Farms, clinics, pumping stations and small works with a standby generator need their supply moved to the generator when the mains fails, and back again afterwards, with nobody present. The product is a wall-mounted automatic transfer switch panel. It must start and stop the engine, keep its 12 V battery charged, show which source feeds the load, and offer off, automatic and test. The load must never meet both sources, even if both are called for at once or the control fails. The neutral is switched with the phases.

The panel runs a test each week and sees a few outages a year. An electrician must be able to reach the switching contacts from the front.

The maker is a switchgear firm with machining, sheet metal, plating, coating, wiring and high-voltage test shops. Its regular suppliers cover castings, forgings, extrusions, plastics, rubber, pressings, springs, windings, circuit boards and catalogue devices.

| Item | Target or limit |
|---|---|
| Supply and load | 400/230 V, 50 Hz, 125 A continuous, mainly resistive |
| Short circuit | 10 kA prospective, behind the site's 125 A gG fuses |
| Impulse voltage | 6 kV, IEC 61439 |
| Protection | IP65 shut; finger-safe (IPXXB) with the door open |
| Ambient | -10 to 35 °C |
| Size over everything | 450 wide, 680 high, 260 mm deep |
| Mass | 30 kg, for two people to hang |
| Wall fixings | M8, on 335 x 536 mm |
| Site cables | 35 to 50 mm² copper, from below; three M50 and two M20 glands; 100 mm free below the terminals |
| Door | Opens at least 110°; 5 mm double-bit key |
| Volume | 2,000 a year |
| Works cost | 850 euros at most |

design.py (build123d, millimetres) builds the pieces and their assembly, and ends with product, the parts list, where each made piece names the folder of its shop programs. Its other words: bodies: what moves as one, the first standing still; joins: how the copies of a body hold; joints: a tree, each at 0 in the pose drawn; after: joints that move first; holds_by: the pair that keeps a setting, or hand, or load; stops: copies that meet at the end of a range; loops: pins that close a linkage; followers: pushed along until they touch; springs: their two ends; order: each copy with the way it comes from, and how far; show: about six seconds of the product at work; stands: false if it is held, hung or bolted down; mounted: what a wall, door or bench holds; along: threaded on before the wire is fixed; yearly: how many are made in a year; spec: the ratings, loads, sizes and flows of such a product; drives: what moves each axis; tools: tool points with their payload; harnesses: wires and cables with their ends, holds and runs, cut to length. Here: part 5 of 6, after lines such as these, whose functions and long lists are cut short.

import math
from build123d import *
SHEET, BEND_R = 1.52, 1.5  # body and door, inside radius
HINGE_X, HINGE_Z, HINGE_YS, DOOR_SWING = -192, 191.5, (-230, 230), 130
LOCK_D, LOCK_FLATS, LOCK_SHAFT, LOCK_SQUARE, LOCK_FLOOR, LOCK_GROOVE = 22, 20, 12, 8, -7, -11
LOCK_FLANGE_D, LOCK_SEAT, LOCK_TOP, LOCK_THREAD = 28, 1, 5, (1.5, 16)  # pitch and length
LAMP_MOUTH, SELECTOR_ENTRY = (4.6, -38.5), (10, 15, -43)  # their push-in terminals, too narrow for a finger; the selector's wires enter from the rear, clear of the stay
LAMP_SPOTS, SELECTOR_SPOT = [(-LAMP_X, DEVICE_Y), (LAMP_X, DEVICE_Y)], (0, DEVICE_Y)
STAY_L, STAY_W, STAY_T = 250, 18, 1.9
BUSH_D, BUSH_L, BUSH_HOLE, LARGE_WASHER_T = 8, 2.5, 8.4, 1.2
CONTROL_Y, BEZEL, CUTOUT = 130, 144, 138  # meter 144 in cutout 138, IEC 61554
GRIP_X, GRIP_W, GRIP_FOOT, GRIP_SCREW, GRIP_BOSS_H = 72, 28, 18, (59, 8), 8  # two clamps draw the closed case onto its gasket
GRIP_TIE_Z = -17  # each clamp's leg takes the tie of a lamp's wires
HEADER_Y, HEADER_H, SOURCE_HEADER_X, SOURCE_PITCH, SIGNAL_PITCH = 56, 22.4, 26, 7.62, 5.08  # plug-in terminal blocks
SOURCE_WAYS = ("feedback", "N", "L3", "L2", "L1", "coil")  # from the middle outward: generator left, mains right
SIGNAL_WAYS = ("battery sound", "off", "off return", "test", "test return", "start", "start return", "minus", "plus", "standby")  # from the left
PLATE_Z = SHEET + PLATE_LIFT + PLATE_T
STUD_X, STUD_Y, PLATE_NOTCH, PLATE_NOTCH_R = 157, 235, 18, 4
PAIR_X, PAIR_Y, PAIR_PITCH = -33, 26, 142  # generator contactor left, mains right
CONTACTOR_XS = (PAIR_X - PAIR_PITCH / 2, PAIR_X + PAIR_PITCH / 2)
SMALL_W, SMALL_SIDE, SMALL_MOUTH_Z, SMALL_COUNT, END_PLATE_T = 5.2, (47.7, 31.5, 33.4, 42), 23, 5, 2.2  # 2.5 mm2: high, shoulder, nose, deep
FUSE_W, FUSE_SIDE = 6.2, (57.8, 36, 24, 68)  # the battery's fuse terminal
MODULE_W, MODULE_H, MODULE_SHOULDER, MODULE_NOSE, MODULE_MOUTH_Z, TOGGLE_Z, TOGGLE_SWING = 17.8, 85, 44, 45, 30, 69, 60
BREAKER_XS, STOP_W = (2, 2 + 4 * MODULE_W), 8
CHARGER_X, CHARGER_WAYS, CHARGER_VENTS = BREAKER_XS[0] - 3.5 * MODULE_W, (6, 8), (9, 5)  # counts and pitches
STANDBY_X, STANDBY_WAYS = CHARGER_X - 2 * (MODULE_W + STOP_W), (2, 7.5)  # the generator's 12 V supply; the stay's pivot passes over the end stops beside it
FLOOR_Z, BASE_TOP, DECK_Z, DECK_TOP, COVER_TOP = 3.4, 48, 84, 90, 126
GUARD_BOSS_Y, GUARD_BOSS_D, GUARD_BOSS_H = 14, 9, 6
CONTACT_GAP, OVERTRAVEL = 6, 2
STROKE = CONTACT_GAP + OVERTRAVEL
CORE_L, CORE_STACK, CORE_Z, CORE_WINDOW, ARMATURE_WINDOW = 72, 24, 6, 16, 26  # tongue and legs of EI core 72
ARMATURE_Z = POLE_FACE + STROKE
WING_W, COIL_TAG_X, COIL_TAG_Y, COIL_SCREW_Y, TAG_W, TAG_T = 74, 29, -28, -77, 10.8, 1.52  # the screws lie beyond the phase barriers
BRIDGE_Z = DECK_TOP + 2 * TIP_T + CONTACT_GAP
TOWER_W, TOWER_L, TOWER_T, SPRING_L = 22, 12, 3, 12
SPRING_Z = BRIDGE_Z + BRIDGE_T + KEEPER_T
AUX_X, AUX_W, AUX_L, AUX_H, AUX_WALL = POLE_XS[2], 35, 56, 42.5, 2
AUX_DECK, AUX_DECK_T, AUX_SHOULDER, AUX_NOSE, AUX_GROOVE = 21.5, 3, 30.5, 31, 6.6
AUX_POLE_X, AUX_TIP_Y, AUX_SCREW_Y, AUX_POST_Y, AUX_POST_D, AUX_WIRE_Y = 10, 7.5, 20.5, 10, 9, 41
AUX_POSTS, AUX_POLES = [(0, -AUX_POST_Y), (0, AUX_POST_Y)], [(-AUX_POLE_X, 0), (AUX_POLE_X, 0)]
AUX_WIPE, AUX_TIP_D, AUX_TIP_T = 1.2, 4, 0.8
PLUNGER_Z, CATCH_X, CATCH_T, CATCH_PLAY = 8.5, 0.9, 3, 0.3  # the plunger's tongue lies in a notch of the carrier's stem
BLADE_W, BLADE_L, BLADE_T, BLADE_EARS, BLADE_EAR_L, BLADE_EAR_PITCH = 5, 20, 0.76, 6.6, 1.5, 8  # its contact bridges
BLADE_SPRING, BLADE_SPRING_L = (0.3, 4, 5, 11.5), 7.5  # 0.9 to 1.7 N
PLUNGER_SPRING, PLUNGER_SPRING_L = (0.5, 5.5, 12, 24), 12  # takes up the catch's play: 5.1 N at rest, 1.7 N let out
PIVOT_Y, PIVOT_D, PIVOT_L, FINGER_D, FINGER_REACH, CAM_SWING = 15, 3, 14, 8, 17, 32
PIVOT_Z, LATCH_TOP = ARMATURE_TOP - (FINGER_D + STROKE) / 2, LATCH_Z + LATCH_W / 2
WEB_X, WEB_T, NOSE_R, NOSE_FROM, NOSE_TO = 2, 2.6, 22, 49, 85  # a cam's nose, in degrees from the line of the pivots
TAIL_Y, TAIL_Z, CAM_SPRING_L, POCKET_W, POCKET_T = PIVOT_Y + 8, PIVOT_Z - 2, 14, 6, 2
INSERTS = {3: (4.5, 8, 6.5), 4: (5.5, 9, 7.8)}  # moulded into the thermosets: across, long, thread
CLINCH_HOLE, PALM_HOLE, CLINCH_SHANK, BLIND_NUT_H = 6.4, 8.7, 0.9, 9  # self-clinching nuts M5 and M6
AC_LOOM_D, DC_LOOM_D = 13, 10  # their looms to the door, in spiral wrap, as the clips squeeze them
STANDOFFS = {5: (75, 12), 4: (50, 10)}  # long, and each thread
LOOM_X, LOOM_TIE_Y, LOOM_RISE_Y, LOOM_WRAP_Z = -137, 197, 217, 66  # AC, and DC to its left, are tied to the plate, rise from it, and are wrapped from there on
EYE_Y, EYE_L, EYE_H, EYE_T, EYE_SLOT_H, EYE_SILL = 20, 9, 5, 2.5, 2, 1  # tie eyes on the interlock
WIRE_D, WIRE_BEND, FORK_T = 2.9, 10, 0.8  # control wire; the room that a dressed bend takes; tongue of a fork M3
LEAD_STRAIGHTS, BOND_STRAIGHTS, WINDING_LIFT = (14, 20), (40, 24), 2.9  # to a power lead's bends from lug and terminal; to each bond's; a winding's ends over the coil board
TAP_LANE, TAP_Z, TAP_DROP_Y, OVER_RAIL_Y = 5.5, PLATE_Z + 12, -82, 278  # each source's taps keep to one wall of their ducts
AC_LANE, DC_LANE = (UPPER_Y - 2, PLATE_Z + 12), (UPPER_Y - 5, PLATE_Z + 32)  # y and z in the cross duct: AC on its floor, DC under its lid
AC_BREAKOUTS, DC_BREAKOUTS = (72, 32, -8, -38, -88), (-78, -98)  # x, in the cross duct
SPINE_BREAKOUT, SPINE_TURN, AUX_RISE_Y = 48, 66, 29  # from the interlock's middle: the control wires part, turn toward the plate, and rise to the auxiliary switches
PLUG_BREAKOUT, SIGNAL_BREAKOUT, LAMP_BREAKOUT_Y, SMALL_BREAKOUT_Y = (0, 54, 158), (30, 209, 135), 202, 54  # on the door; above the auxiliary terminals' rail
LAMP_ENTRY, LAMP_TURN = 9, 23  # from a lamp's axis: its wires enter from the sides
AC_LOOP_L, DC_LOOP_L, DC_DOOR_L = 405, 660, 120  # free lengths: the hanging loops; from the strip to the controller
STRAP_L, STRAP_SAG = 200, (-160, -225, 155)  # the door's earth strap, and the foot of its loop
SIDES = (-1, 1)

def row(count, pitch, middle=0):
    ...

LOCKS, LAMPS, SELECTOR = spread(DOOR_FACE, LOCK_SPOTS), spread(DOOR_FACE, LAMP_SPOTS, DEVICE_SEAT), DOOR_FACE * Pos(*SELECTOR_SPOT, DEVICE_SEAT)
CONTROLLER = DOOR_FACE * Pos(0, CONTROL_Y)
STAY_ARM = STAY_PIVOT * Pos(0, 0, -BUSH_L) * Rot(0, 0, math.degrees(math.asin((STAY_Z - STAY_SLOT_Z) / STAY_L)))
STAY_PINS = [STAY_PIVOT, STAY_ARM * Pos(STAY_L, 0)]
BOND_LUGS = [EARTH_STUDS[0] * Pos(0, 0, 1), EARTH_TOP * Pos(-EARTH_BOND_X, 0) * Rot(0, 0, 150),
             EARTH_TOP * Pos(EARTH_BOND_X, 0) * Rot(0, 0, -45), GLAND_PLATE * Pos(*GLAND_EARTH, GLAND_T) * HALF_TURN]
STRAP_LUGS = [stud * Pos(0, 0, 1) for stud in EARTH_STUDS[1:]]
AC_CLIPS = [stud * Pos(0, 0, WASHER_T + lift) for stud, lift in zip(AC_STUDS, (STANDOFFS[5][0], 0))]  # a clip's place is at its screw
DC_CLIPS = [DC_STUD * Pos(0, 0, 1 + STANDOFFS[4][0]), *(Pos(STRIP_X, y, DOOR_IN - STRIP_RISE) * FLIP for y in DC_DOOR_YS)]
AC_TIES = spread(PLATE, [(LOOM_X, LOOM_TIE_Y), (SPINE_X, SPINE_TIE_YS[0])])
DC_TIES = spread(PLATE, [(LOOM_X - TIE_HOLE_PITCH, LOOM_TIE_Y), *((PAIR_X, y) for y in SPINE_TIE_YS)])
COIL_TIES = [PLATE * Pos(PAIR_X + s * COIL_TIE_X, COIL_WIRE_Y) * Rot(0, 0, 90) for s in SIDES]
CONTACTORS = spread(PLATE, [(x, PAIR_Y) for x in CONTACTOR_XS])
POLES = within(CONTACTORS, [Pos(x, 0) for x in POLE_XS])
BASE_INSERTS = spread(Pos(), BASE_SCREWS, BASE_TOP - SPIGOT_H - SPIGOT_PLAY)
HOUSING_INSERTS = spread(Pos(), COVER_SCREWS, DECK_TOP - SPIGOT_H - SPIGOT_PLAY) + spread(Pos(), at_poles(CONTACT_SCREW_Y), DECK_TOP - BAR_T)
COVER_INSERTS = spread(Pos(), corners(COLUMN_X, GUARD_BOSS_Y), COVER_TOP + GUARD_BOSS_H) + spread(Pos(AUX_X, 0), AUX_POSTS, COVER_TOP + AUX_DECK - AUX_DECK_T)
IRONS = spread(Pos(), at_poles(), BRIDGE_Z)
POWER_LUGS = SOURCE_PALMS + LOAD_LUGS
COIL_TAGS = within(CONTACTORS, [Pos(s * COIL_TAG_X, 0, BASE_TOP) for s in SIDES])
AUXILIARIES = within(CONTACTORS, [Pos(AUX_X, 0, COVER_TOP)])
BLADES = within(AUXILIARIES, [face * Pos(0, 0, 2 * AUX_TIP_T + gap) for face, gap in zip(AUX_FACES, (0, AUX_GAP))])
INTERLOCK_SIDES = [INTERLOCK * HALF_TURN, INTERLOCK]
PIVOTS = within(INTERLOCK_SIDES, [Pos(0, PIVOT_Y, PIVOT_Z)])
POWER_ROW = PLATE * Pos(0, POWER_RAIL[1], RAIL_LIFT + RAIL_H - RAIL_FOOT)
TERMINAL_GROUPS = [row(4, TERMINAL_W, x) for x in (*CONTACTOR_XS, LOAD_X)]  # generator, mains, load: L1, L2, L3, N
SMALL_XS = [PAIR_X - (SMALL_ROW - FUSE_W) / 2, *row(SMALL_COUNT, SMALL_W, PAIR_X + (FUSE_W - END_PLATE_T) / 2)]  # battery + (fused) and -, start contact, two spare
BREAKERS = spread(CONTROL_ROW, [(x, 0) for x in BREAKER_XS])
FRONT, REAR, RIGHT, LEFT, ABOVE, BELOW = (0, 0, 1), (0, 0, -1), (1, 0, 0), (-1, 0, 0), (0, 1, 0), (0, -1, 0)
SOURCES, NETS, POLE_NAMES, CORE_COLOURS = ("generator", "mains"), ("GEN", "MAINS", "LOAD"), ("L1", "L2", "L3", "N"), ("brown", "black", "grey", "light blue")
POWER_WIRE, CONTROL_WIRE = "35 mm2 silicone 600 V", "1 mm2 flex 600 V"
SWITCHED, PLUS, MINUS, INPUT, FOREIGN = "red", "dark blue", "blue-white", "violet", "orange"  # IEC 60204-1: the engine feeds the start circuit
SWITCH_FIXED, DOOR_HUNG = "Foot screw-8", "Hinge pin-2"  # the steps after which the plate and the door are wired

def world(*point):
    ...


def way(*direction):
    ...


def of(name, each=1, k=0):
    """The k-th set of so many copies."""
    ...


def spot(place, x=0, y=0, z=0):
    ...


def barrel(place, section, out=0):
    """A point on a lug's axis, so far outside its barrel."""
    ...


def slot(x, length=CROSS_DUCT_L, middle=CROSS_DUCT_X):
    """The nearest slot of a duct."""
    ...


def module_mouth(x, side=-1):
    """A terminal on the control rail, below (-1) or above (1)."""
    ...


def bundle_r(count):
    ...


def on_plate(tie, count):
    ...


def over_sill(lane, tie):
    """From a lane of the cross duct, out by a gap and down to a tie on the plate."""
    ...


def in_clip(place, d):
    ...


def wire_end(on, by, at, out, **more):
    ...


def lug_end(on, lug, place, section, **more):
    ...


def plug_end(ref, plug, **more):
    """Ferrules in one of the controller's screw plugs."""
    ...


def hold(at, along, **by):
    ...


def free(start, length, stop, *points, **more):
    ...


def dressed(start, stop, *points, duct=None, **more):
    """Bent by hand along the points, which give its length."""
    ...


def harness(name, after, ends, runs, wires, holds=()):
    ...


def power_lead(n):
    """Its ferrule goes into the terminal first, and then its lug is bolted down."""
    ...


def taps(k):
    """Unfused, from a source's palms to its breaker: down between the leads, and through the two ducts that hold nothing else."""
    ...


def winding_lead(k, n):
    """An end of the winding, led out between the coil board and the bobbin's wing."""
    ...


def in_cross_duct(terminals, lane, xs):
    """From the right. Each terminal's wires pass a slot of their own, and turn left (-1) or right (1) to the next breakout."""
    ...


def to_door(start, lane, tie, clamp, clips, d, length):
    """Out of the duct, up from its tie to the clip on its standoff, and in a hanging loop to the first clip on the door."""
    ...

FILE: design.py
def to_contactors(start):
    """Behind the load bars and over the interlock; between the arc covers and the guard to the auxiliary switches, and behind the leads to the coils."""
    tie, top, flat = on_plate(AC_TIES[1], 8), PLATE_Z + LATCH_TOP + EYE_H + bundle_r(4), PLATE_Z + COVER_TOP + GUARD_BOSS_H / 2
    ends, holds, rise = {}, {"plate tie": hold(tie, BELOW, tie="Mounting plate-1")}, (PAIR_X, PAIR_Y + SPINE_TURN)
    for s, name in zip(SIDES, ("lower", "upper")):
        holds[f"{name} eye"] = hold((PAIR_X, PAIR_Y + s * EYE_Y, top), BELOW, tie="Interlock half-1")
        holds[f"{name} breakout"] = hold((PAIR_X, PAIR_Y + s * SPINE_BREAKOUT, top), BELOW)
    runs = [dressed(start, "plate tie", *over_sill(AC_LANE, tie)),
            dressed("plate tie", "upper breakout", tie - (0, 2 * WIRE_BEND, 0), (*rise, PLATE_Z + BASE_TOP), (*rise, top), cover="ties"),
            dressed("upper breakout", "upper eye"), dressed("upper eye", "lower eye"), dressed("lower eye", "lower breakout")]
    for k, (s, source) in enumerate(zip(SIDES, SOURCES)):
        for side, name, numbers in zip(SIDES, ("lower", "upper"), (("22", "13"), ("21", "14"))):
            end, screws, y = f"{source} {name} auxiliary", AUXILIARIES[k] * Pos(0, side * AUX_SCREW_Y, AUX_DECK), PAIR_Y + side * AUX_RISE_Y
            turn, pins = spot(AUXILIARIES[k], 0, side * AUX_WIRE_Y, AUX_DECK + WIRE_D / 2), {pin: world(*spot(screws, *pole)) for pin, pole in zip(numbers, AUX_POLES)}
            ends[end] = wire_end(f"Auxiliary body-{k + 1}", "fork M3", spot(screws), (0, side, 0), row=way(*FRONT), pins=pins)
            runs.append(dressed(f"{name} breakout", end, (PAIR_X, y, top), (PAIR_X + s * WIRE_D, y, flat), (turn.X, turn.Y, flat), turn))
        tie = on_plate(COIL_TIES[k], 2)
        holds[f"{source} coil tie"] = hold(tie, RIGHT, tie="Mounting plate-1")
        runs.append(dressed("lower breakout", f"{source} coil tie", (PAIR_X, PAIR_Y - SPINE_TURN, top), tie - (s * 2 * WIRE_BEND, 0, 0)))
        for side, name, tag, place in zip(SIDES, ("A1", "A2"), of("Coil terminal", 2, k), COIL_TAGS[2 * k:]):
            screw = spot(place, 0, COIL_SCREW_Y, TAG_T)
            x, z = CONTACTOR_XS[k] + side * WIRE_D / 2, screw.Z + WIRE_D / 2
            ends[f"{source} {name}"] = wire_end(tag, "fork M3", screw, BELOW, row=way(*FRONT))
            runs.append(dressed(f"{source} coil tie", f"{source} {name}", (x, tie.Y, tie.Z), (x, tie.Y, z), (screw.X, tie.Y, z)))
    return ends, holds, runs


def to_plugs_and_lamps():
    """From the door's clip to each source's plug, and on from there round the controller's side to that source's lamp."""
    ends, holds, lead_in = {}, {"plugs": hold(PLUG_BREAKOUT, ABOVE)}, Vector(0, 1.5 * WIRE_BEND, 0)
    runs = [dressed("door clip", "plugs", in_clip(AC_CLIPS[1], AC_LOOM_D) + lead_in, Vector(PLUG_BREAKOUT) - (0, WIRE_BEND, 0), cover="spiral")]
    for k, (s, source) in enumerate(zip(SIDES, SOURCES)):
        plug, tie, breakout = (f"{source} {name}" for name in ("plug", "lamp tie", "lamp breakout"))
        behind = Vector(s * SOURCE_HEADER_X, CONTROL_Y - HEADER_Y, PLUG_BREAKOUT[2])
        leg, lamp = spot(CONTROLLER, s * (GRIP_X + SHEET / 2 + WIRE_D), 0, GRIP_TIE_Z), spot(LAMPS[k], z=LAMP_MOUTH[1])
        ends[plug] = plug_end(f"J{k + 1}", f"Mains plug-{k + 1}", keyed=f"coding pin in way {(1, len(SOURCE_WAYS))[k]}")
        holds |= {tie: hold(leg, ABOVE, tie=f"Controller clamp-{k + 1}", after=DOOR_HUNG), breakout: hold((lamp.X, LAMP_BREAKOUT_Y, lamp.Z), ABOVE)}
        runs += [dressed("plugs", plug, (s * WIRE_D, behind.Y, behind.Z), behind), dressed(plug, tie, behind, (leg.X, leg.Y - 3.5 * WIRE_BEND, behind.Z), leg - lead_in),
                 dressed(tie, breakout, leg + lead_in, (leg.X, leg.Y + 3.5 * WIRE_BEND, lamp.Z), (lamp.X, LAMP_BREAKOUT_Y - WIRE_BEND, lamp.Z))]
        for side, name in zip(SIDES, ("X1", "X2")):
            turn = lamp + (side * LAMP_TURN, 0, 0)
            ends[f"{source} lamp {name}"] = wire_end(f"Lamp-{k + 1}", "ferrule", lamp + (side * LAMP_ENTRY, 0, 0), (side, 0, 0), after=DOOR_HUNG)
            runs.append(dressed(breakout, f"{source} lamp {name}", (lamp.X, LAMP_BREAKOUT_Y + WIRE_BEND, lamp.Z), turn - lead_in, turn))
    return ends, holds, runs


def to_auxiliary_terminals(start):
    """On the plate under the interlock, and over the lid of the taps' duct."""
    upper, lower, breakout = on_plate(DC_TIES[1], 4), on_plate(DC_TIES[2], 4), spot(POWER_ROW, PAIR_X, SMALL_BREAKOUT_Y, SMALL_MOUTH_Z)
    ends, holds = {}, {"upper tie": hold(upper, BELOW, tie="Mounting plate-1"), "lower tie": hold(lower, BELOW, tie="Mounting plate-1"), "terminals": hold(breakout, BELOW)}
    runs = [dressed(start, "upper tie", *over_sill(DC_LANE, upper)), dressed("upper tie", "lower tie", cover="ties"),
            dressed("lower tie", "terminals", (PAIR_X, TAP_DROP_Y, lower.Z), (PAIR_X, TAP_DROP_Y, breakout.Z), cover="ties")]
    for n, name in enumerate(("battery plus", "battery minus", "start", "start return")):
        mouth = spot(POWER_ROW, SMALL_XS[n], (SMALL_SIDE if n else FUSE_SIDE)[0] / 2, SMALL_MOUTH_Z)
        ends[name] = wire_end(f"Auxiliary terminal-{n}" if n else "Fuse terminal-1", "ferrule", mouth, ABOVE)
        runs.append(dressed("terminals", name, breakout - (0, WIRE_BEND / 2, 0), mouth + (0, WIRE_BEND, 0)))
    return ends, holds, runs


def from_standby():
    """Round the end of the rail, clear of the plate's nut, to the foot of the loom's wrap."""
    mouth, x = module_mouth(STANDBY_X, 1), LOOM_X - WIRE_D
    ends = {"standby": wire_end("Standby supply-1", "ferrule", mouth, ABOVE, pins={pin: world(*module_mouth(at, 1)) for pin, at in zip(("plus", "minus"), row(*STANDBY_WAYS, STANDBY_X))})}
    turns = [(mouth.X, OVER_RAIL_Y), (x, OVER_RAIL_Y), (x, STUD_Y), (spot(DC_TIES[0]).X, LOOM_RISE_Y)]
    return ends, {}, [dressed("standby", "wrap", *((*turn, mouth.Z) for turn in turns))]

def to_plug_and_selector():
    """Up the right-hand strip, and across behind the lamp's wires. From the left, the selector's contacts are 13-14, 21-22 and 33-34."""
    strip, back, z = in_clip(DC_CLIPS[2], DC_LOOM_D), SELECTOR * Pos(0, 0, SELECTOR_ENTRY[2]), SIGNAL_BREAKOUT[2]
    blocks = zip(row(3, SELECTOR_ENTRY[0]), (("13", "14"), ("21", "22"), ("33", "34")))
    pins = {pin: world(*spot(back, x, s * SELECTOR_ENTRY[1])) for x, block in blocks for s, pin in zip(SIDES, block)}
    ends = {"plug": plug_end("J3", "Signal plug-1"), "selector": wire_end("Selector contacts-1", "ferrule", spot(back), REAR, pins=pins, after=DOOR_HUNG)}
    holds = {"strip clip": hold(strip, ABOVE, by="Cable clamp-3", after=DOOR_HUNG), "door breakout": hold(SIGNAL_BREAKOUT, LEFT)}
    return ends, holds, [dressed("door clip", "strip clip", cover="spiral"), free("strip clip", DC_DOOR_L, "door breakout", cover="spiral"),
                         dressed("door breakout", "plug", (0, CONTROL_Y + HEADER_Y, z)), dressed("door breakout", "selector", (*SELECTOR_SPOT, z))]


def branched(name, branches, wires):
    """One harness from the ends, holds and runs of its branches."""
    ends, holds, runs = {}, {}, []
    for its_ends, its_holds, its_runs in branches:
        ends, holds, runs = ends | its_ends, holds | its_holds, runs + its_runs
    return harness(name, SWITCH_FIXED, ends, runs, [[net, start, stop, f"{CONTROL_WIRE} {colour}", amps] for net, start, stop, colour, amps in wires], holds)


def control_harness():
    """400/230 V, behind the two breakers: supplies, contactors, controller and lamps."""
    supplies = (("standby", "Standby supply-1", row(*STANDBY_WAYS, STANDBY_X)), ("charger", "Battery charger-1", row(*CHARGER_WAYS, CHARGER_X)[4:]))
    terminals, wires, (_, line, _, neutral) = {}, [], CORE_COLOURS
    for k, (source, other, net, (supply, unit, inputs)) in enumerate(zip(SOURCES, SOURCES[::-1], NETS, supplies)):
        terminals |= {f"{source} {pole}": (f"Control breaker-{k + 1}", x, slot(x), -1) for pole, x in zip(POLE_NAMES, row(4, MODULE_W, BREAKER_XS[k]))}
        terminals |= {f"{supply} {name}": (unit, x, slot(x + WIRE_D), 1) for name, x in zip("LN", inputs)}
        pin = {name: f"{source} plug.{n}" for n, name in enumerate(SOURCE_WAYS[::SIDES[k]], 1)}
        wires += [*([f"{net}_{pole}", f"{source} {pole}.1", pin[pole], colour, 0.1] for pole, colour in zip(POLE_NAMES, CORE_COLOURS)),
                  [f"{net}_L2", f"{source} L2.1", f"{supply} L.1", line, 0.4],
                  [f"{net}_N", f"{source} N.1", f"{supply} N.1", neutral, 0.5],
                  [f"{net}_COIL", pin["coil"], f"{other} upper auxiliary.21", SWITCHED, 0.1],
                  [f"{net}_A1", f"{other} lower auxiliary.22", f"{source} A1.1", SWITCHED, 0.1],
                  [f"{net}_N", f"{source} A2.1", f"{supply} N.1", neutral, 0.1],
                  [f"{net}_L1", f"{source} L1.1", f"{source} lower auxiliary.13", SWITCHED, 0.03],
                  [f"{net}_FEEDBACK", f"{source} upper auxiliary.14", pin["feedback"], SWITCHED, 0.03],
                  [f"{net}_FEEDBACK", pin["feedback"], f"{source} lamp X1.1", SWITCHED, 0.02],
                  [f"{net}_N", f"{source} lamp X2.1", pin["N"], neutral, 0.02]]
    last = len(AC_BREAKOUTS)
    return branched("control", [in_cross_duct(terminals, AC_LANE, AC_BREAKOUTS), to_contactors(f"duct {last - 1}"),
                                to_door(f"duct {last}", AC_LANE, on_plate(AC_TIES[0], 12), "Large clamp", AC_CLIPS, AC_LOOM_D, AC_LOOP_L), to_plugs_and_lamps()], wires)


def signal_harness():
    """12 V and the start contact: charger, standby supply, auxiliary terminals, controller and selector."""
    terminals = {f"charger {name}": ("Battery charger-1", x, slot(x), -1) for name, x in zip(("plus", "minus", "second minus", "sound"), row(*CHARGER_WAYS, CHARGER_X))}
    pin = {name: f"plug.{n}" for n, name in enumerate(SIGNAL_WAYS[::-1], 1)}
    wires = [["BATTERY", "charger plus.1", "battery plus.1", PLUS, 2.5], ["GND", "charger minus.1", "battery minus.1", MINUS, 2.5],
             ["BATTERY", "charger plus.1", pin["plus"], PLUS, 0.3], ["GND", "charger minus.1", pin["minus"], MINUS, 0.3],
             ["STANDBY", "standby.plus", pin["standby"], PLUS, 0.3], ["GND", "standby.minus", "charger second minus.1", MINUS, 0.3],
             ["SOUND_IN", "charger sound.1", pin["battery sound"], INPUT, 0.01],
             ["START_A", "start.1", pin["start"], FOREIGN, 1], ["START_B", pin["start return"], "selector.22", FOREIGN, 1], ["START_C", "selector.21", "start return.1", FOREIGN, 1],
             ["OFF_IN", pin["off"], "selector.13", INPUT, 0.01], ["GND", pin["off return"], "selector.14", MINUS, 0.01],
             ["TEST_IN", pin["test"], "selector.33", INPUT, 0.01], ["GND", pin["test return"], "selector.34", MINUS, 0.01]]
    return branched("signal", [in_cross_duct(terminals, DC_LANE, DC_BREAKOUTS), to_auxiliary_terminals("duct 1"), from_standby(),
                               to_door(f"duct {len(DC_BREAKOUTS)}", DC_LANE, on_plate(DC_TIES[0], 6), "Cable clamp", DC_CLIPS, DC_LOOM_D, DC_LOOP_L), to_plug_and_selector()], wires)


def earth_bond(k, name, hosts):
    places, sides = BOND_LUGS[2 * k:2 * k + 2], ["bar" if "bar" in host else "stud" for host in hosts]
    ends = {side: lug_end(host, lug, place, 16) for side, host, lug, place in zip(sides, hosts, of("Bond lug", 2, k), places)}
    run = dressed(*sides, *(barrel(place, 16, BOND_STRAIGHTS[k]) for place in places))
    return harness(f"{name} bond", f"Bond lug-{2 * k + 2}", ends, [run], [["PE", "bar.1", "stud.1", "16 mm2 flex green-yellow"]])


def door_strap():
    """Its angled lugs hold the loop off the gutter's lip and the seal."""
    ends = {side: lug_end(stud, lug, place, 6) for side, stud, lug, place in zip(("wall", "door"), of("Earth stud", 3)[1:], of("Strap lug", 2), STRAP_LUGS)}
    return harness("door strap", DOOR_HUNG, ends, [free("wall", STRAP_L, "door", STRAP_SAG)], [["PE", "wall.1", "door.1", "6 mm2 flex green-yellow"]])


# ================================================================ product
def made(material, finish, *names, **more):
    return {name: {"folder": name.lower().replace(" ", "_"), "material": material, "finish": finish, **more} for name in names}


def sold(what, material, finish, grams, **more):
    return {"bought": what, "material": material, "finish": finish, "grams": grams, **more}


def thread(male, d, pitch, start, end, at=(0, 0)):
    return [{"male": male, "d": d, "pitch": pitch, "from": [*at, start], "to": [*at, end]}]


def standoff_threads(d, pitch):
    long, threaded = STANDOFFS[d]
    return thread(False, d, pitch, 0, threaded) + thread(True, d, pitch, long, long + threaded)


def joined(how, parts, hosts):
    """Each host takes an equal share of the parts, in order."""
    return [[part, hosts[k * len(hosts) // len(parts)], how] for k, part in enumerate(parts)]


def put(copies, direction=None, travel=None):
    return {"put": copies, "from": way(*direction), "travel": travel} if direction else {"put": copies}


def led(copies, *moves):
    return {"put": copies, "path": [way(*move) for move in moves]}


LOCK_NAMES, WALL_STUDS = ("lower lock", "upper lock"), ["Large clamp stud-1", "Clamp stud-1"]
BRIDGE_NAMES = [f"{source} bridge {pole}" for source in SOURCES for pole in POLE_NAMES]
BLADE_NAMES = [f"{source} {kind} contact" for source in SOURCES for kind in ("closed", "open")]
SHELLS = [[f"{kind} shell-{n}", f"{kind} lid-{n}"] for k in range(len(TERMINAL_GROUPS)) for kind, n in (*(("Phase", 3 * k + pole) for pole in (1, 2, 3)), ("Neutral", k + 1))]
LOAD_BARS = [f"Load bar {pole}" for pole in POLE_NAMES]
MOULDED_IN = {"Contactor base": ("Base insert", BASE_INSERTS), "Contact housing": ("Housing insert", HOUSING_INSERTS), "Arc cover": ("Cover insert", COVER_INSERTS),
              "Carrier": ("Bridge iron", IRONS)}
PAINT, CASE_GREY = "#cbcbc6 paint", "#dcdcd8 plastic"  # light grey textured powder
LAMP, SWITCH = "signal lamp 22 mm, LED, 230 V AC, finger-safe push-in terminals", "selector switch 22 mm, off - automatic - test, maintained, 2 NO + 1 NC, 240 V 3 A, push-in terminals"
BREAKER, DUCT = "circuit breaker 4-pole C10 400 V 10 kA", "slotted wiring duct 25 x 40 with lid"
MAINS_BLOCK, SIGNAL_BLOCK = "plug-in terminal block 7.62, 6 ways, 630 V 12 A, with coding pins", "plug-in terminal block 5.08, 10 ways, 320 V 12 A"


def terminal_steps(n):
    lower, upper = of("Pressure plate", 2, n)
    metal = [put(of("Power terminal", 1, n)), put(of("Terminal screw", 2, n), FRONT, 25), put([f"@plug {n + 1}"], BELOW, 20), put([upper], ABOVE, 20)]
    return [{"group": f"plug {n + 1}", "steps": [put([lower]), put(of("Mouth plug", 1, n), REAR, 15)]},
            {"group": f"tunnel {n + 1}", "steps": metal},
            {"group": f"terminal {n + 1}", "steps": [put(SHELLS[n][:1]), put([f"@tunnel {n + 1}"], LEFT, 20),
                                                       put(SHELLS[n][1:], LEFT, 20)]}]


def terminal_row(k):
    return [f"@terminal {4 * k + n + 1}" for n in range(4)]


def auxiliary_steps(k):
    contacts, steps = [f"auxiliary contact {4 * k + n + 1}" for n in range(4)], []
    for n, contact in enumerate(contacts, 4 * k):
        steps.append({"group": contact, "steps": [put(of("Auxiliary contact", 1, n)), put(of("Auxiliary tip", 1, n), FRONT if n // 2 % 2 else REAR, 10),
                                                  put(of("Wire washer", 1, n), FRONT, 10), put(of("Wire screw", 1, n), FRONT, 10)]})
    blades = list(enumerate(BLADE_NAMES))[2 * k:2 * k + 2]
    steps += [{"group": name, "steps": [put(of("Auxiliary blade", 1, n)), put(of("Blade tip", 2, n), REAR if n % 2 else FRONT, 10)]} for n, name in blades]
    return steps + [
        {"group": f"{SOURCES[k]} plunger", "steps": [put(of("Auxiliary plunger", 1, k)), *(led([f"@{name}"], (0, 0, lift), (0, 20, 0)) for (_, name), lift in zip(blades, (-2.3, 3.5))),
                                                     put(of("Blade spring", 2, k), ABOVE, 20)]},
        led([f"@{SOURCES[k]} plunger"], (2 * CATCH_X, 0, 0), (0, 0, 25)), put(of("Auxiliary body", 1, k), FRONT, 45),
        *(led([f"@{contact}"], (0, 0, 6), (0, 7 * s, 0), (0, 0, 25)) for contact, s in zip(contacts[2:], SIDES)),
        *(put([f"@{contact}"], FRONT, 25) for contact in contacts[:2]), put(of("Plunger spring", 1, k), FRONT, 15),
        put(of("Auxiliary lid", 1, k), FRONT, 25), *(put(of(piece, 2, k), FRONT, 35) for piece in ("Auxiliary washer", "Auxiliary screw"))]


def moulding(host, k):
    """The inserts stand in the mould, and the piece is moulded over them."""
    insert, places = MOULDED_IN[host]
    return {"group": f"{host} {k + 1}", "steps": [put(of(insert, len(places), k)), put(of(host, 1, k), REAR, 60)]}


def bar_steps(pole):
    *feet, drop = of("Bar nut", 3, pole)
    return {"group": LOAD_BARS[pole], "steps": [put(of(LOAD_BARS[pole])), put(feet, REAR, 35), put([drop], LEFT, 10)]}


def contactor_steps(k):
    name, steps = SOURCES[k], []
    breaks, poles = range(8 * k, 8 * k + 8), range(4 * k, 4 * k + 4)
    for n in breaks:
        side, nut = (RIGHT, []) if n % 2 else (LEFT, [put(of("Terminal nut", 1, n // 2), REAR, 10)])
        steps += [{"group": f"fixed contact {n + 1}", "steps": [put(of("Fixed contact", 1, n)), put(of("Fixed tip", 1, n), FRONT, 10), *nut]},
                  {"group": f"arc chute {n + 1}", "steps": [put(of("Chute cheek", 1, 2 * n)), put(of("Arc plate", 4, n), side, 10), put(of("Chute cheek", 1, 2 * n + 1), side, 10)]}]
    steps += [{"group": f"bridge {n + 1}", "steps": [put(of("Contact bridge", 1, n)), put(of("Moving tip", 2, n), REAR, 10), put(of("Bridge keeper", 1, n), FRONT, 10)]} for n in poles]
    return steps + [
        *(moulding(host, k) for host in MOULDED_IN),
        {"group": f"{name} coil", "steps": [put(of("Bobbin", 1, k)), {"put": of("Coil", 1, k), "in_place": "wound"}, put(of("Coil terminal", 2, k), FRONT, 20),
                                            put(of("Coil board", 1, k), REAR, 35), put(of("Coil washer", 2, k), FRONT, 15), put(of("Coil screw", 2, k), FRONT, 15)]},
        {"group": f"{name} carrier", "steps": [put([f"@Carrier {k + 1}"]), put(of("Armature", 1, k), REAR, 20), put(of("Armature pin", 2, k), ABOVE, 40)]},
        {"group": f"{name} contacts", "steps": [
            put([f"@Contact housing {k + 1}"]),
            *(put([f"@fixed contact {n + 1}"], FRONT, 15) for n in breaks), *(put(of(piece, 8, k), FRONT, 20) for piece in ("Contact washer", "Contact screw")),
            put([f"@{name} carrier"], REAR, 95), *(led([f"@bridge {n + 1}"], (0, 0, 7), (0, 100, 0)) for n in poles), put(of("Contact spring", 4, k), ABOVE, 80)]},
        {"group": f"{name} contactor", "steps": [
            put([f"@Contactor base {k + 1}"]), put(of("Core pad", 1, k), FRONT, 55), put(of("Core", 1, k), FRONT, 55), put([f"@{name} coil"], FRONT, 45),
            put(of("Return spring", 1, k), FRONT, 20), put([f"@{name} contacts"], FRONT, 35), put(of("Case washer", 2, k), FRONT, 70), put(of("Base screw", 2, k), FRONT, 110),
            *(put([f"@arc chute {n + 1}"], FRONT, 55) for n in breaks), put([f"@Arc cover {k + 1}"], FRONT, 60),
            put(of("Case washer", 2, 2 + k), FRONT, 30), put(of("Cover screw", 2, k), FRONT, 70), *auxiliary_steps(k)]}]


product = {
    "name": "Automatic transfer switch panel, 125 A",
    "yearly": 2000,
    "pieces": {
        **made("steel DC01", PAINT, "Back", "Upper wall", "Lower wall", "Door", "Door strip", "Hinge bracket", "Stay bracket", "Stay rail"),
        **made("galvanised steel DX51D", "zinc steel", "Gland plate", "Mounting plate", "Rail bracket", "Stay arm", "Controller clamp"),
        **made("silicone", "red rubber", "Core pad"),
        **made("foam", "black foam", "Door seal", "Gland gasket", "Controller gasket", "Display gasket"),
        **made("aluminium 6063-T6", "aluminium", "Hinge lug"),
        **made("zinc", "chrome", "Lock housing", threads=thread(True, LOCK_D, LOCK_THREAD[0], 0, -LOCK_THREAD[1])),
        **made("zinc", "chrome", "Lock spindle"),
        **made("structural steel S355", "zinc steel", "Lock cam"),
        **made("steel C45", "zinc steel", "Pressure plate"),
        **made("steel DC01", "nickel", "Bridge keeper"),
        **made("steel DC01", "zinc steel", "Arc plate", set=True),
        **made("PC-ABS V0", "#2b2d30 plastic", "Controller front", "Controller cover"),
        **made("TPU", "grey rubber", "Keypad"),
        **made("FR4", "green", "Controller board", "Coil board"),
        **made("BMC", CASE_GREY, "Contactor base", "Contact housing", "Arc cover"),
        **made("BMC", "#9c2a20 plastic", "Bar support"),
        **made("electrical steel M400-50A", "steel", "Core", "Armature", "Bridge iron"),
        **made("copper ETP", "silver", "Fixed contact", "Contact bridge"),
        **made("copper ETP", "#a8402a paint", *LOAD_BARS),
        **made("copper winding", "copper", "Coil"),
        **made("silver contact AgSnO2", "silver", "Moving tip", "Fixed tip", folder="contact_tip"),
        **made("silver contact AgNi", "silver", "Auxiliary tip", "Blade tip", folder="auxiliary_tip"),
        **made("brass C260", "brass", "Auxiliary contact", "Auxiliary blade"),
        **made("brass C260", "tin", "Coil terminal", set=True),
        **made("brass C360", "brass", "Earth bar"),
        **made("spring steel", "steel", "Return spring", "Contact spring", "Cam spring", "Blade spring", "Plunger spring"),
        **made("PA6-GF30 V0", "black plastic", "Carrier", "Interlock half", "Auxiliary plunger"),
        **made("PA6-GF30 V0", CASE_GREY, "Auxiliary body", "Auxiliary lid"),
        **made("PPS-GF40", "#b9a67f plastic", "Interlock cam", "Bobbin"),
        **made("aluminium 6061-T6", "tin", "Power terminal"),
        **made("PA6 V0", "grey plastic", "Phase shell", folder="terminal_shell"),
        **made("PA6 V0", "blue plastic", "Neutral shell", folder="terminal_shell"),
        **made("PA6 V0", "grey plastic", "Phase lid", folder="terminal_lid"),
        **made("PA6 V0", "blue plastic", "Neutral lid", folder="terminal_lid"),
        **made("PA6 V0", "white plastic", "Mouth plug"),
        **made("vulcanised fibre", "#8a3b2a", "Chute cheek"),
        **made("PC V0", "clear", "Touch guard", "Controller window"),
        **{name: {"bought": size} for size, names in {
            "ISO7045 M2.5x10": ["Display screw"], "ISO7045 M3x6": ["Coil screw", "Wire screw"], "ISO7045 M3x8": ["Guard screw"], "ISO7045 M3x12": ["Auxiliary screw"],
            "ISO7045 M4x6": ["Duct screw"], "ISO7380 M4x10": ["Contact screw"], "ISO7045 M4x10": ["Clamp screw"], "ISO7045 M5x8": ["Bracket screw", "Rail screw"],
            "ISO7045 M5x10": ["Cam screw", "Stay slide screw"], "ISO7045 M5x12": ["Gland plate screw", "Foot screw"],
            "ISO7045 M5x25": ["Earth bar screw"], "TAPPING 2.9x9.5": ["Interlock screw", "Controller clamp screw"], "TAPPING 2.9x13": ["Controller screw"],
            "ISO4762 M4x45": ["Base screw", "Cover screw"], "ISO4762 M4x8": ["Hinge screw"],
            "ISO4017 M6x12": ["Bond bolt", "Lug bolt"], "ISO4017 M8x12": ["Earth bolt"], "ISO4017 M6x16": ["Terminal bolt"], "ISO4032 M2.5": ["Display nut"], "ISO10511 M4": ["Clamp nut"],
            "ISO4032 M6": ["Earth nut"], "ISO4032 M8": ["Plate nut"], "ISO7040 M5": ["Stay pivot nut", "Large clamp nut"], "CLINCH M5": ["Stay nut"], "CLINCH M6": ["Terminal nut", "Bar nut"],
            "STUD M6x12": ["Gland plate stud"], "ISO7089 M3": ["Coil washer", "Wire washer", "Guard washer"], "ISO7089 M4": ["Clamp washer"], "ISO4026 M8x20": ["Terminal screw"],
            "ISO7089 M5": ["Large clamp washer"], "ISO2338 3x14": ["Cam pivot"], "ORING 9.5x1.5": ["Lock O-ring"]}.items() for name in names},
        **{name: sold(f"conical washer M{d}, DIN 6796", "spring steel", "zinc steel", grams) for d, grams, names in (
            (4, 0.4, ["Contact washer"]), (5, 0.7, ["Foot washer", "Bracket washer", "Rail washer", "Earth bar washer"]),
            (6, 1.4, ["Conical washer", "Earth washer"]), (8, 3.1, ["Earth bolt washer", "Plate washer"])) for name in names},
        "Spring washer": sold("spring lock washer M5, DIN 127 B, 5.1 x 9.2 x 1.2", "spring steel", "zinc steel", 0.4),
        "Bar bolt": sold("hex flange bolt M6 x 16, class 8.8, zinc plated, DIN 6921", "steel, class 8.8", "zinc steel", 8.2, threads=thread(True, 6, 1, -2, -16)),
        "Case washer": sold("spring lock washer M4, DIN 7980, 4.1 x 7 x 1.2", "spring steel", "zinc steel", 0.23),
        "Auxiliary washer": sold("spring lock washer M3, DIN 7980, 3.1 x 5.6 x 1", "spring steel", "zinc steel", 0.13),
        **{name: sold(f"knurled blind insert M{d} x {INSERTS[d][1]} for moulding in, DIN 16903", "brass C360", "brass", grams, threads=thread(False, d, pitch, 0, -INSERTS[d][2]))
           for d, pitch, grams, names in ((3, 0.5, 0.6, ["Cover insert"]), (4, 0.7, 0.9, ["Base insert", "Housing insert"])) for name in names},
        "Hinge pin": sold("centre-grooved pin 4 x 32, ISO 8742, stainless", "stainless steel 303", "steel", 3.1),
        "Clamp standoff": sold("male-female hexagon standoff M4 x 50 + 10, 7 across flats, steel", "free-cutting steel 11SMnPb30", "zinc steel", 16.6, threads=standoff_threads(4, 0.7)),
        "Large clamp standoff": sold("male-female hexagon standoff M5 x 75 + 12, 8 across flats, aluminium", "aluminium 6061-T6", "aluminium", 11.2, threads=standoff_threads(5, 0.8)),
        "Armature pin": sold("centre-grooved pin 4 x 30, ISO 8742, steel", "free-cutting steel 11SMnPb30", "steel", 2.9),
        "Rear plug": sold("sealing hole plug 8.5 mm, domed head 10.5", "LDPE", "#c4c4c2 plastic", 0.4),
        "Plate stud": sold("weld stud M8 x 25, ISO 13918 PT, steel 4.8", "mild steel S235", "copper plated steel", 8.1, threads=thread(True, 8, 1.25, 2, 25)),
        "Earth stud": sold("weld stud M6 x 16, ISO 13918 PT, steel 4.8", "mild steel S235", "copper plated steel", 3, threads=thread(True, 6, 1, 2, 16)),
        "Large blanking plug": sold("screw plug M50 x 1.5, nylon, IP68", "PA6", "light grey plastic", 16, threads=thread(True, 50, 1.5, 0, 11)),
        "Small blanking plug": sold("screw plug M20 x 1.5, nylon, IP68", "PA6", "light grey plastic", 4, threads=thread(True, 20, 1.5, 0, 11)),
        "Large locknut": sold("locknut M50 x 1.5, nylon", "PA6", "light grey plastic", 9, threads=thread(False, 50, 1.5, 0, 7)),
        "Small locknut": sold("locknut M20 x 1.5, nylon", "PA6", "light grey plastic", 2, threads=thread(False, 20, 1.5, 0, 6)),
        "Large plug seal": sold("flat sealing ring 50 x 56 x 1.2", "rubber EPDM", "black rubber", 0.7),
        "Small plug seal": sold("flat sealing ring 20 x 26 x 1.2", "rubber EPDM", "black rubber", 0.3),
        **{name: sold("flat sealing ring 22 x 28 x 1.2", "rubber EPDM", "black rubber", 0.3) for name in ("Lock gasket", "Device gasket")},
        "Lock nut": sold("panel nut M22 x 1.5, 27 across flats", "mild steel S235", "zinc steel", 10, threads=thread(False, LOCK_D, LOCK_THREAD[0], 0, 5)),
        **{name: sold("large washer M5, DIN 9021", "mild steel S235", "zinc steel", 1.5) for name in ("Cam washer", "Stay washer")},
        "Stay stud": sold("weld stud M5 x 16, ISO 13918 PT, steel 4.8", "mild steel S235", "copper plated steel", 2.1, threads=thread(True, 5, 0.8, 2, 16)),
        "Large clamp stud": sold("weld stud M5 x 12, ISO 13918 PT, steel 4.8", "mild steel S235", "copper plated steel", 1.6, threads=thread(True, 5, 0.8, 2, 12)),
        "Clamp stud": sold("weld stud M4 x 10, ISO 13918 PT, steel 4.8", "mild steel S235", "copper plated steel", 0.9, threads=thread(True, 4, 0.7, 2, 10)),
        **{name: sold("washer 6.6 x 12 x 1.6, ISO 7091", "mild steel S235", "zinc steel", 1) for name in ("Stay spacer", "Large clamp spacer")},
        "Clamp spacer": sold("washer 5.5 x 10 x 1, ISO 7091", "mild steel S235", "zinc steel", 0.4),
        "Hinge screw seal": sold("bonded seal M4, 4.5 x 7 x 1, nitrile on steel", "mild steel S235", "zinc steel", 0.2),
        "Clinch nut": sold("blind self-clinching nut M5, closed end", "mild steel S235", "zinc steel", 2.4, threads=thread(False, 5, 0.8, -CLINCH_SHANK, BLIND_NUT_H - 1)),
        **{name: sold("brass spacer 5.3 x 8 x 2.5", "brass C360", "brass", 0.6) for name in ("Stay bush", "Gasket stop")},
        "Toothed washer": sold("serrated washer 8.4, DIN 6798 A", "spring steel", "zinc steel", 0.8),
        "Plate spacer": sold("steel spacer 9.2 x 16 x 12", "mild steel S235", "zinc steel", 12.7),
        "Earth bar spacer": sold("steel spacer 5.3 x 12 x 10", "mild steel S235", "zinc steel", 7.1),
        "Lamp": sold(LAMP, "PA6", "black plastic", 13.7, threads=thread(True, 22, 1.5, 0, -27) + thread(False, 18, 1, 3, -3)),
        "Generator lens": sold(LAMP, "PC", "#f0a010 plastic", 3.6, threads=thread(True, 18, 1, 3, -2)),
        "Mains lens": sold(LAMP, "PC", "green plastic", 3.6, threads=thread(True, 18, 1, 3, -2)),
        "Lamp nut": sold(LAMP, "PA6", "black plastic", 2, threads=thread(False, 22, 1.5, 0, -5)),
        "Selector": sold(SWITCH, "PA6", "black plastic", 12, threads=thread(True, 22, 1.5, -2.5, -16)),
        "Selector handle": sold(SWITCH, "PA6", "black plastic", 7),
        "Selector nut": sold(SWITCH, "PA6", "grey plastic", 2.5, threads=thread(False, 22, 1.5, 0, -5)),
        "Selector contacts": sold(SWITCH, "PA6", "grey plastic", 40),
        "Cable clamp": sold("nylon P-clip 10 mm, 10 wide, M4, black", "PA6", "black plastic", 0.85, flexible=True),
        "Large clamp": sold("nylon P-clip 13 mm, 12 wide, M5, black", "PA6", "black plastic", 1.43, flexible=True),
        "Display": sold("character LCD module 2004, 20 x 4, 98 x 60, 5 V, with pin header", "glass-filled epoxy board", "#3a6fb0 plastic", 67),
        "Display spacer": sold("round spacer M2.5 x 4, bore 2.7, outside 5, nylon", "PA6", "white plastic", 0.06),
        "Key switch": sold("tact switch 6 x 6 x 13", "PA6", "black plastic", 0.4),
        "Mains terminal block": sold(MAINS_BLOCK, "PA6", "green plastic", 3.5),
        "Mains plug": sold(MAINS_BLOCK, "PA6", "green plastic", 12.5),
        "Signal terminal block": sold(SIGNAL_BLOCK, "PA6", "green plastic", 4),
        "Signal plug": sold(SIGNAL_BLOCK, "PA6", "green plastic", 17),
        "Power lug": sold("bare ring terminal 35 mm2, M6", "copper, tinned", "tin", 11.1),
        "Tap lug": sold("bare ring terminal 2.5 mm2, M6, angled 45 degrees", "copper, tinned", "tin", 1.4),
        "Bond lug": sold("bare ring terminal 16 mm2, M6", "copper, tinned", "tin", 4.9),
        "Strap lug": sold("bare ring terminal 6 mm2, M6, angled 45 degrees", "copper, tinned", "tin", 2.3),
        "Power rail": sold("DIN rail 35 x 7.5, slotted, 330 long", "galvanised steel DX51D", "zinc steel", 110),
        "Control rail": sold("DIN rail 35 x 7.5, slotted, 248 long", "galvanised steel DX51D", "zinc steel", 83),
        "Auxiliary terminal": sold("rail terminal 2.5 mm2 24 A", "PA6-GF30 V0", "grey plastic", 7.3),
        "Fuse terminal": sold("rail fuse terminal 4 mm2, with fuse 5 x 20, T 4 A", "PA6-GF30 V0", "black plastic", 18),
        "End plate": sold("end plate for rail terminal 2.5 mm2", "PA6-GF30 V0", "grey plastic", 2.5),
        "End stop": sold("screw end clamp for 35 mm rail", "PA6", "dark grey plastic", 9),
        "Control breaker": sold(BREAKER, "PA6-GF30 V0", "light grey plastic", 266),
        "Breaker toggle": sold(BREAKER, "PA6-GF30 V0", "black plastic", 6),
        "Battery charger": sold("rail battery charger 230 V to 13.8 V 2.5 A 35 W, with battery test and battery-sound contact", "PC V0 with boards", "dark grey plastic", 190),
        "Standby supply": sold("rail power supply 230 V to 12 V 1.25 A 15 W, one module", "PC V0 with boards", "dark grey plastic", 70),
        "Cross duct": sold(DUCT, "PVC", "grey plastic", 36),
        "Cross duct lid": sold(DUCT, "PVC", "grey plastic", 19),
        "Tap duct": sold(DUCT, "PVC", "grey plastic", 43),
        "Tap duct lid": sold(DUCT, "PVC", "grey plastic", 7.6),
        "Upright duct": sold(DUCT, "PVC", "grey plastic", 46),
        "Upright duct lid": sold(DUCT, "PVC", "grey plastic", 14.1),
        "Short duct lid": sold(DUCT, "PVC", "grey plastic", 9.4),
    },
    "bodies": {
        "frame": ["Back-1"],
        "door": ["Door-1", "Door seal-1", "Earth stud-3", "Toothed washer-3", "Strap lug-2", "Earth washer-3", "Earth nut-3",
                 "Large clamp stud-2", "Large clamp spacer-2", "Large clamp-2", "Large clamp washer-2", "Large clamp nut-2", *of("Device gasket", 3),
                 *(copy for name in ("Cable clamp", "Clamp washer", "Clamp nut") for copy in of(name, 3)[1:]), *of("Clamp screw", 2),
                 *(copy for name in ("Door strip", "Hinge bracket", "Lock housing", "Lock gasket", "Lock nut", "Lamp", "Lamp nut", "Mains plug", "Controller clamp") for copy in of(name, 2)),
                 "Generator lens-1", "Mains lens-1", "Selector-1", "Selector nut-1", "Selector contacts-1", "Controller front-1", "Controller cover-1",
                 "Controller gasket-1", "Controller window-1", "Keypad-1", "Controller board-1", "Display-1", "Display gasket-1", *of("Mains terminal block", 2),
                 "Signal terminal block-1", "Signal plug-1", *of("Key switch", 4), *of("Controller screw", 4), *of("Controller clamp screw", 4),
                 *of("Display screw", 4), *of("Display spacer", 4), *of("Display nut", 4), "Stay rail-1"],
        "stay": ["Stay arm-1", "Stay nut-1", "Stay bush-2", "Stay washer-2", "Spring washer-3", "Stay slide screw-1"],
        "selector": ["Selector handle-1"],
        **{lock: [f"{name}-{k + 1}" for name in ("Lock spindle", "Lock O-ring", "Lock cam", "Cam washer", "Spring washer", "Cam screw")] for k, lock in enumerate(LOCK_NAMES)},
        **{f"{s} carrier": of("Carrier", 1, k) + of("Bridge iron", 4, k) + of("Armature", 1, k) + of("Armature pin", 2, k) + of("Contact spring", 4, k) for k, s in enumerate(SOURCES)},
        **{name: of("Contact bridge", 1, n) + of("Bridge keeper", 1, n) + of("Moving tip", 2, n) for n, name in enumerate(BRIDGE_NAMES)},
        **{f"{s} auxiliary": of("Auxiliary plunger", 1, k) + of("Blade spring", 2, k) for k, s in enumerate(SOURCES)},
        **{name: of("Auxiliary blade", 1, n) + of("Blade tip", 2, n) for n, name in enumerate(BLADE_NAMES)},
        **{f"{s} {body}": of(name, 1, k) for k, s in enumerate(SOURCES) for body, name in (("cam", "Interlock cam"), ("breaker", "Breaker toggle"))},
    },
    "joins": [
        ["Upper wall-1", "Back-1", "weld"], ["Lower wall-1", "Back-1", "weld"], ["Upper wall-1", "Lower wall-1", "weld"],  # tight seams, ground flush
        *joined("weld", of("Plate stud", 4), ["Back-1"]), *joined("weld", of("Earth stud", 2), ["Lower wall-1"]), ["Earth stud-3", "Door-1", "weld"],  # stud welds
        *joined("weld", of("Door strip", 2) + of("Hinge bracket", 2) + ["Stay rail-1"], ["Door-1"]), ["Stay bracket-1", "Upper wall-1", "weld"],  # spot welds
        ["Stay stud-1", "Stay bracket-1", "weld"], *joined("weld", WALL_STUDS, ["Upper wall-1"]), ["Large clamp stud-2", "Door-1", "weld"], *joined("snap", of("Rear plug", 4), ["Back-1"]),
        ["Stay nut-1", "Stay arm-1", "press"], *joined("press", [*of("Clinch nut", 10), "Gland plate stud-1"], ["Gland plate-1"]),  # self-clinched
        *joined("press", of("Hinge pin", 2), of("Hinge lug", 2)), ["Door seal-1", "Door-1", "glue"], ["Display gasket-1", "Controller front-1", "glue"],
        ["Controller window-1", "Controller front-1", "glue"], ["Keypad-1", "Controller front-1", "glue"],  # both bonds seal the front
        *joined("solder", ["Display-1", *of("Mains terminal block", 2), "Signal terminal block-1", *of("Key switch", 4)], ["Controller board-1"]),
        *joined("stake", of("Coil terminal", 4), of("Bobbin", 2)), *joined("solder", of("Coil terminal", 4), of("Coil board", 2)),
        *joined("press", of("Terminal nut", 8), of("Fixed contact", 16)[::2]), *joined("press", of("Bar nut", 12), [f"{bar}-1" for bar in LOAD_BARS]),  # self-clinched
        *([host, insert, "overmould"] for name, (inserts, places) in MOULDED_IN.items() for k, host in enumerate(of(name, 2)) for insert in of(inserts, len(places), k)),
        *joined("solder", of("Bridge keeper", 8), of("Contact bridge", 8)),  # resistance brazed with silver alloy
        *joined("glue", of("Coil", 2), of("Bobbin", 2)),  # held by its impregnating varnish
        *joined("press", of("Armature pin", 4), of("Armature", 2)),
        *joined("solder", of("Fixed tip", 16), of("Fixed contact", 16)), *joined("solder", of("Moving tip", 16), of("Contact bridge", 8)),  # resistance brazed with silver alloy
        *([plate, cheek, "stake"] for n in range(16) for plate in of("Arc plate", 4, n) for cheek in of("Chute cheek", 2, n)),
        *joined("solder", of("Auxiliary tip", 8), of("Auxiliary contact", 8)), *joined("solder", of("Blade tip", 8), of("Auxiliary blade", 4)),  # resistance brazed with silver alloy
        *([*pair, "stake"] for pair in SHELLS),
        *joined("snap", of("Tap duct lid", 3), ["Tap duct-1"]), ["Cross duct lid-1", "Cross duct-1", "snap"], *joined("snap", ["Short duct lid-1", "Upright duct lid-1"], ["Upright duct-1"]),
        *joined("clamp", of("End stop", 8), ["Power rail-1"]), *joined("clamp", of("End stop", 4, 2), ["Control rail-1"]),
    ],
    # Either contactor has its stroke only while the other is open. The keys flex in their webs and the fuse terminal's lever stays shut, with no joint
    "joints": [
        {"name": "door", "type": "hinge", "on": "frame", "moves": "door", "at": world(HINGE_X, 0, HINGE_Z), "axis": way(*BELOW), "range": [0, DOOR_SWING],
         "after": {lock: 90 for lock in LOCK_NAMES}, "holds_by": "hand"},
        {"name": "stay", "type": "hinge", "on": "frame", "moves": "stay", "at": world(*spot(STAY_ARM, z=STAY_T / 2)), "axis": way(*BELOW)},
        *({"name": lock, "type": "hinge", "on": "door", "moves": lock, "at": world(*spot(LOCKS[k], z=LOCK_GROOVE)), "axis": way(*FRONT), "range": [0, 90],
           "holds_by": of("Lock O-ring", 1, k) + of("Lock housing", 1, k)} for k, lock in enumerate(LOCK_NAMES)),
        {"name": "selector", "type": "hinge", "on": "door", "moves": "selector", "at": world(*spot(SELECTOR, z=5)), "axis": way(*FRONT), "range": [-45, 45],
         "holds_by": ["Selector-1", "Selector handle-1"]},  # off, automatic, test
        *(joint for k, s in enumerate(SOURCES) for joint in (
            {"name": f"{s} contactor", "type": "slide", "on": "frame", "moves": f"{s} carrier", "at": world(*spot(CONTACTORS[k], z=DECK_Z)), "axis": way(*REAR), "range": [0, STROKE]},
            {"name": f"{s} cam", "type": "hinge", "on": "frame", "moves": f"{s} cam", "at": world(*spot(PIVOTS[k])), "axis": way(SIDES[k], 0, 0), "range": [0, CAM_SWING]},
            {"name": f"{s} auxiliary", "type": "slide", "on": "frame", "moves": f"{s} auxiliary", "at": world(*spot(AUXILIARIES[k], z=AUX_DECK)), "axis": way(*REAR), "range": [0, STROKE]},
            {"name": f"{s} breaker", "type": "hinge", "on": "frame", "moves": f"{s} breaker", "at": world(*spot(BREAKERS[k], z=TOGGLE_Z)), "axis": way(*RIGHT),
             "range": [0, TOGGLE_SWING], "holds_by": of("Control breaker", 1, k) + of("Breaker toggle", 1, k)})),
        *({"name": name, "type": "slide", "on": f"{SOURCES[n // 4]} carrier", "moves": name, "at": world(*spot(POLES[n], z=BRIDGE_Z)), "axis": way(*FRONT), "range": [0, OVERTRAVEL]}
          for n, name in enumerate(BRIDGE_NAMES)),
        *({"name": name, "type": "slide", "on": f"{SOURCES[n // 2]} auxiliary", "moves": name, "at": world(*spot(BLADES[n])), "axis": way(*FRONT), "range": [0, AUX_WIPE]}
          for n, name in enumerate(BLADE_NAMES)),
    ],
    "loops": [
        {"type": "slot", "between": ["door", "stay"], "at": world(*spot(STAY_PINS[1], z=-BUSH_L / 2)), "axis": way(*BELOW), "along": way(*RIGHT)},
        *({"type": "slot", "between": [f"{s} carrier", f"{s} auxiliary"], "at": world(*spot(AUXILIARIES[k], 2 * CATCH_X, 0, PLUNGER_Z + CATCH_T / 2)), "axis": way(*RIGHT), "along": way(*ABOVE)}
          for k, s in enumerate(SOURCES)),  # the plunger's tongue in the stem's notch
    ],

    "stops": [
        {"joint": "door", "at": DOOR_SWING, "between": ["Stay rail-1", "Stay bush-2"]},
        *({"joint": lock, "at": angle, "between": of("Lock cam", 1, k) + of("Lock housing", 1, k)} for k, lock in enumerate(LOCK_NAMES) for angle in (0, 90)),
        *({"joint": f"{s} contactor", "at": at, "between": of(a, 1, k) + of(b, 1, k)} for k, s in enumerate(SOURCES)
          for at, a, b in ((0, "Carrier", "Contact housing"), (STROKE, "Armature", "Core"))),
    ],
    "followers": [
        *({"joint": name, "between": of("Moving tip", 1, 2 * n) + of("Fixed tip", 1, 2 * n), "toward": -1} for n, name in enumerate(BRIDGE_NAMES)),
        *({"joint": name, "between": of("Blade tip", 1, 2 * n) + of("Auxiliary tip", 1, 2 * n), "toward": -SIDES[n % 2]} for n, name in enumerate(BLADE_NAMES)),
        *({"joint": f"{s} cam", "between": of("Interlock cam", 1, k) + of("Carrier", 1, k), "toward": -1} for k, s in enumerate(SOURCES)),
    ],
    "springs": [
        *({"copy": f"Return spring-{k + 1}", "from": ["frame", world(*spot(CONTACTORS[k], z=BASE_TOP))],
           "to": [f"{s} carrier", world(*spot(CONTACTORS[k], z=ARMATURE_Z + ARMATURE_WINDOW))]} for k, s in enumerate(SOURCES)),
        *({"copy": f"Contact spring-{n + 1}", "from": [f"{SOURCES[n // 4]} carrier", world(*spot(POLES[n], z=SPRING_Z + SPRING_L))],
           "to": [name, world(*spot(POLES[n], z=SPRING_Z))]} for n, name in enumerate(BRIDGE_NAMES)),
        *({"copy": f"Plunger spring-{k + 1}", "from": ["frame", world(*spot(AUXILIARIES[k], z=AUX_H - AUX_WALL))],
           "to": [f"{s} auxiliary", world(*spot(AUXILIARIES[k], z=AUX_H - AUX_WALL - PLUNGER_SPRING_L))]} for k, s in enumerate(SOURCES)),
        *({"copy": f"Blade spring-{n + 1}", "from": [f"{SOURCES[n // 2]} auxiliary", world(*spot(BLADES[n], z=BLADE_T + BLADE_SPRING_L))],
           "to": [name, world(*spot(BLADES[n], z=BLADE_T))]} for n, name in enumerate(BLADE_NAMES)),
        *({"copy": f"Cam spring-{k + 1}", "from": ["frame", world(*spot(INTERLOCK_SIDES[k], WEB_X, TAIL_Y, TAIL_Z + CAM_SPRING_L))],
           "to": [f"{s} cam", world(*spot(INTERLOCK_SIDES[k], WEB_X, TAIL_Y, TAIL_Z))]} for k, s in enumerate(SOURCES)),
    ],
    # The springs ask 13 N of each magnet when it is open, 90 N as the contacts touch and 112 N sealed. Its coil board closes it from 85 V up, in 20 to 35 ms.
    # Hot, it holds with 650 N at any supply down to 65 V, and with over 500 N through the 10 ms of a fault that takes its supply away.
    # It rides through one lost cycle, and lets go 60 ms after its supply falls below 55 V.
    "drives": [{"joint": f"{s} contactor", "by": of("Core", 1, k) + of("Armature", 1, k), "rated": 60, "peak": 650, "speed": 300, "brake": False} for k, s in enumerate(SOURCES)],
    # Mains and generator, 400/230 V 125 A each: rail terminals, 35 mm2 leads, contactor, load bars, 35 mm2 leads, load terminals.
    # Control, 230 V under 1 A from each source: short-circuit-proof 2.5 mm2 taps in ducts of their own (IEC 61439-1, table 4), four-pole 10 A breaker, the controller's sensing inputs.
    # Each magnet, 230 V 4 W sealed: L1, the controller's 1.6 A fuse and relay, the other contactor's closed auxiliary contact, A1; A2 to its own neutral, looped on from the supply's terminal.
    # The coil board on A1 and A2 feeds the winding, 8 V 0.45 A DC, by its two leads.
    # The auxiliary contacts carry only these control currents, 3 A at most.
    # Each lamp, 230 V 20 mA, and feedback input: L1 through the contactor's open auxiliary contact.
    # Battery, 13.8 V 2.5 A: the charger on the mains breaker feeds the controller and, by the 4 A fuse terminal, the engine's battery.
    # The charger tests the battery and reports it to the controller. Standby, 12 V 1.25 A: a supply on the generator breaker also feeds the controller.
    # Start contact: the controller's relay, closed when it is dead, and the selector's middle contact, open at off, to the auxiliary terminals.
    # Selector: its outer contacts on the controller's inputs.
    # Earth: 16 mm2 from the bar to the body and to the gland plate, 6 mm2 from the body to the door.
    # No terminal takes more than two wires, and two share a twin ferrule. Every wire behind a breaker or the fuse is 1 mm2, insulated for 600 V.
    "harnesses": [*map(power_lead, range(len(POWER_LUGS))), *map(taps, (0, 1)), *(winding_lead(k, n) for k in (0, 1) for n in (0, 1)), control_harness(), signal_harness(),
                  earth_bond(0, "body", ("Earth stud-1", "Earth bar-1")), earth_bond(1, "gland plate", ("Earth bar-1", "Gland plate stud-1")), door_strap()],
    # Body and door are powder coated once their welds are made, which has no step
    # The door's clips are closed round the looms, and the strap is bolted to the wall, when the door hangs open
    "order": [
        put(["Back-1"]), put(of("Plate stud", 4), FRONT, 20), put(["Lower wall-1"], FRONT, 30), led(of("Earth stud", 2), (30, 0, 0), (0, 0, 160)),
        {"group": "stay bracket", "steps": [put(["Stay bracket-1"]), put(["Stay stud-1"], BELOW, 20)]},
        {"group": "roof", "steps": [put(["Upper wall-1"]), put(["@stay bracket"], BELOW, 320), led(WALL_STUDS, (30, 0, 0), (0, 0, -170))]}, put(["@roof"], FRONT, 200),
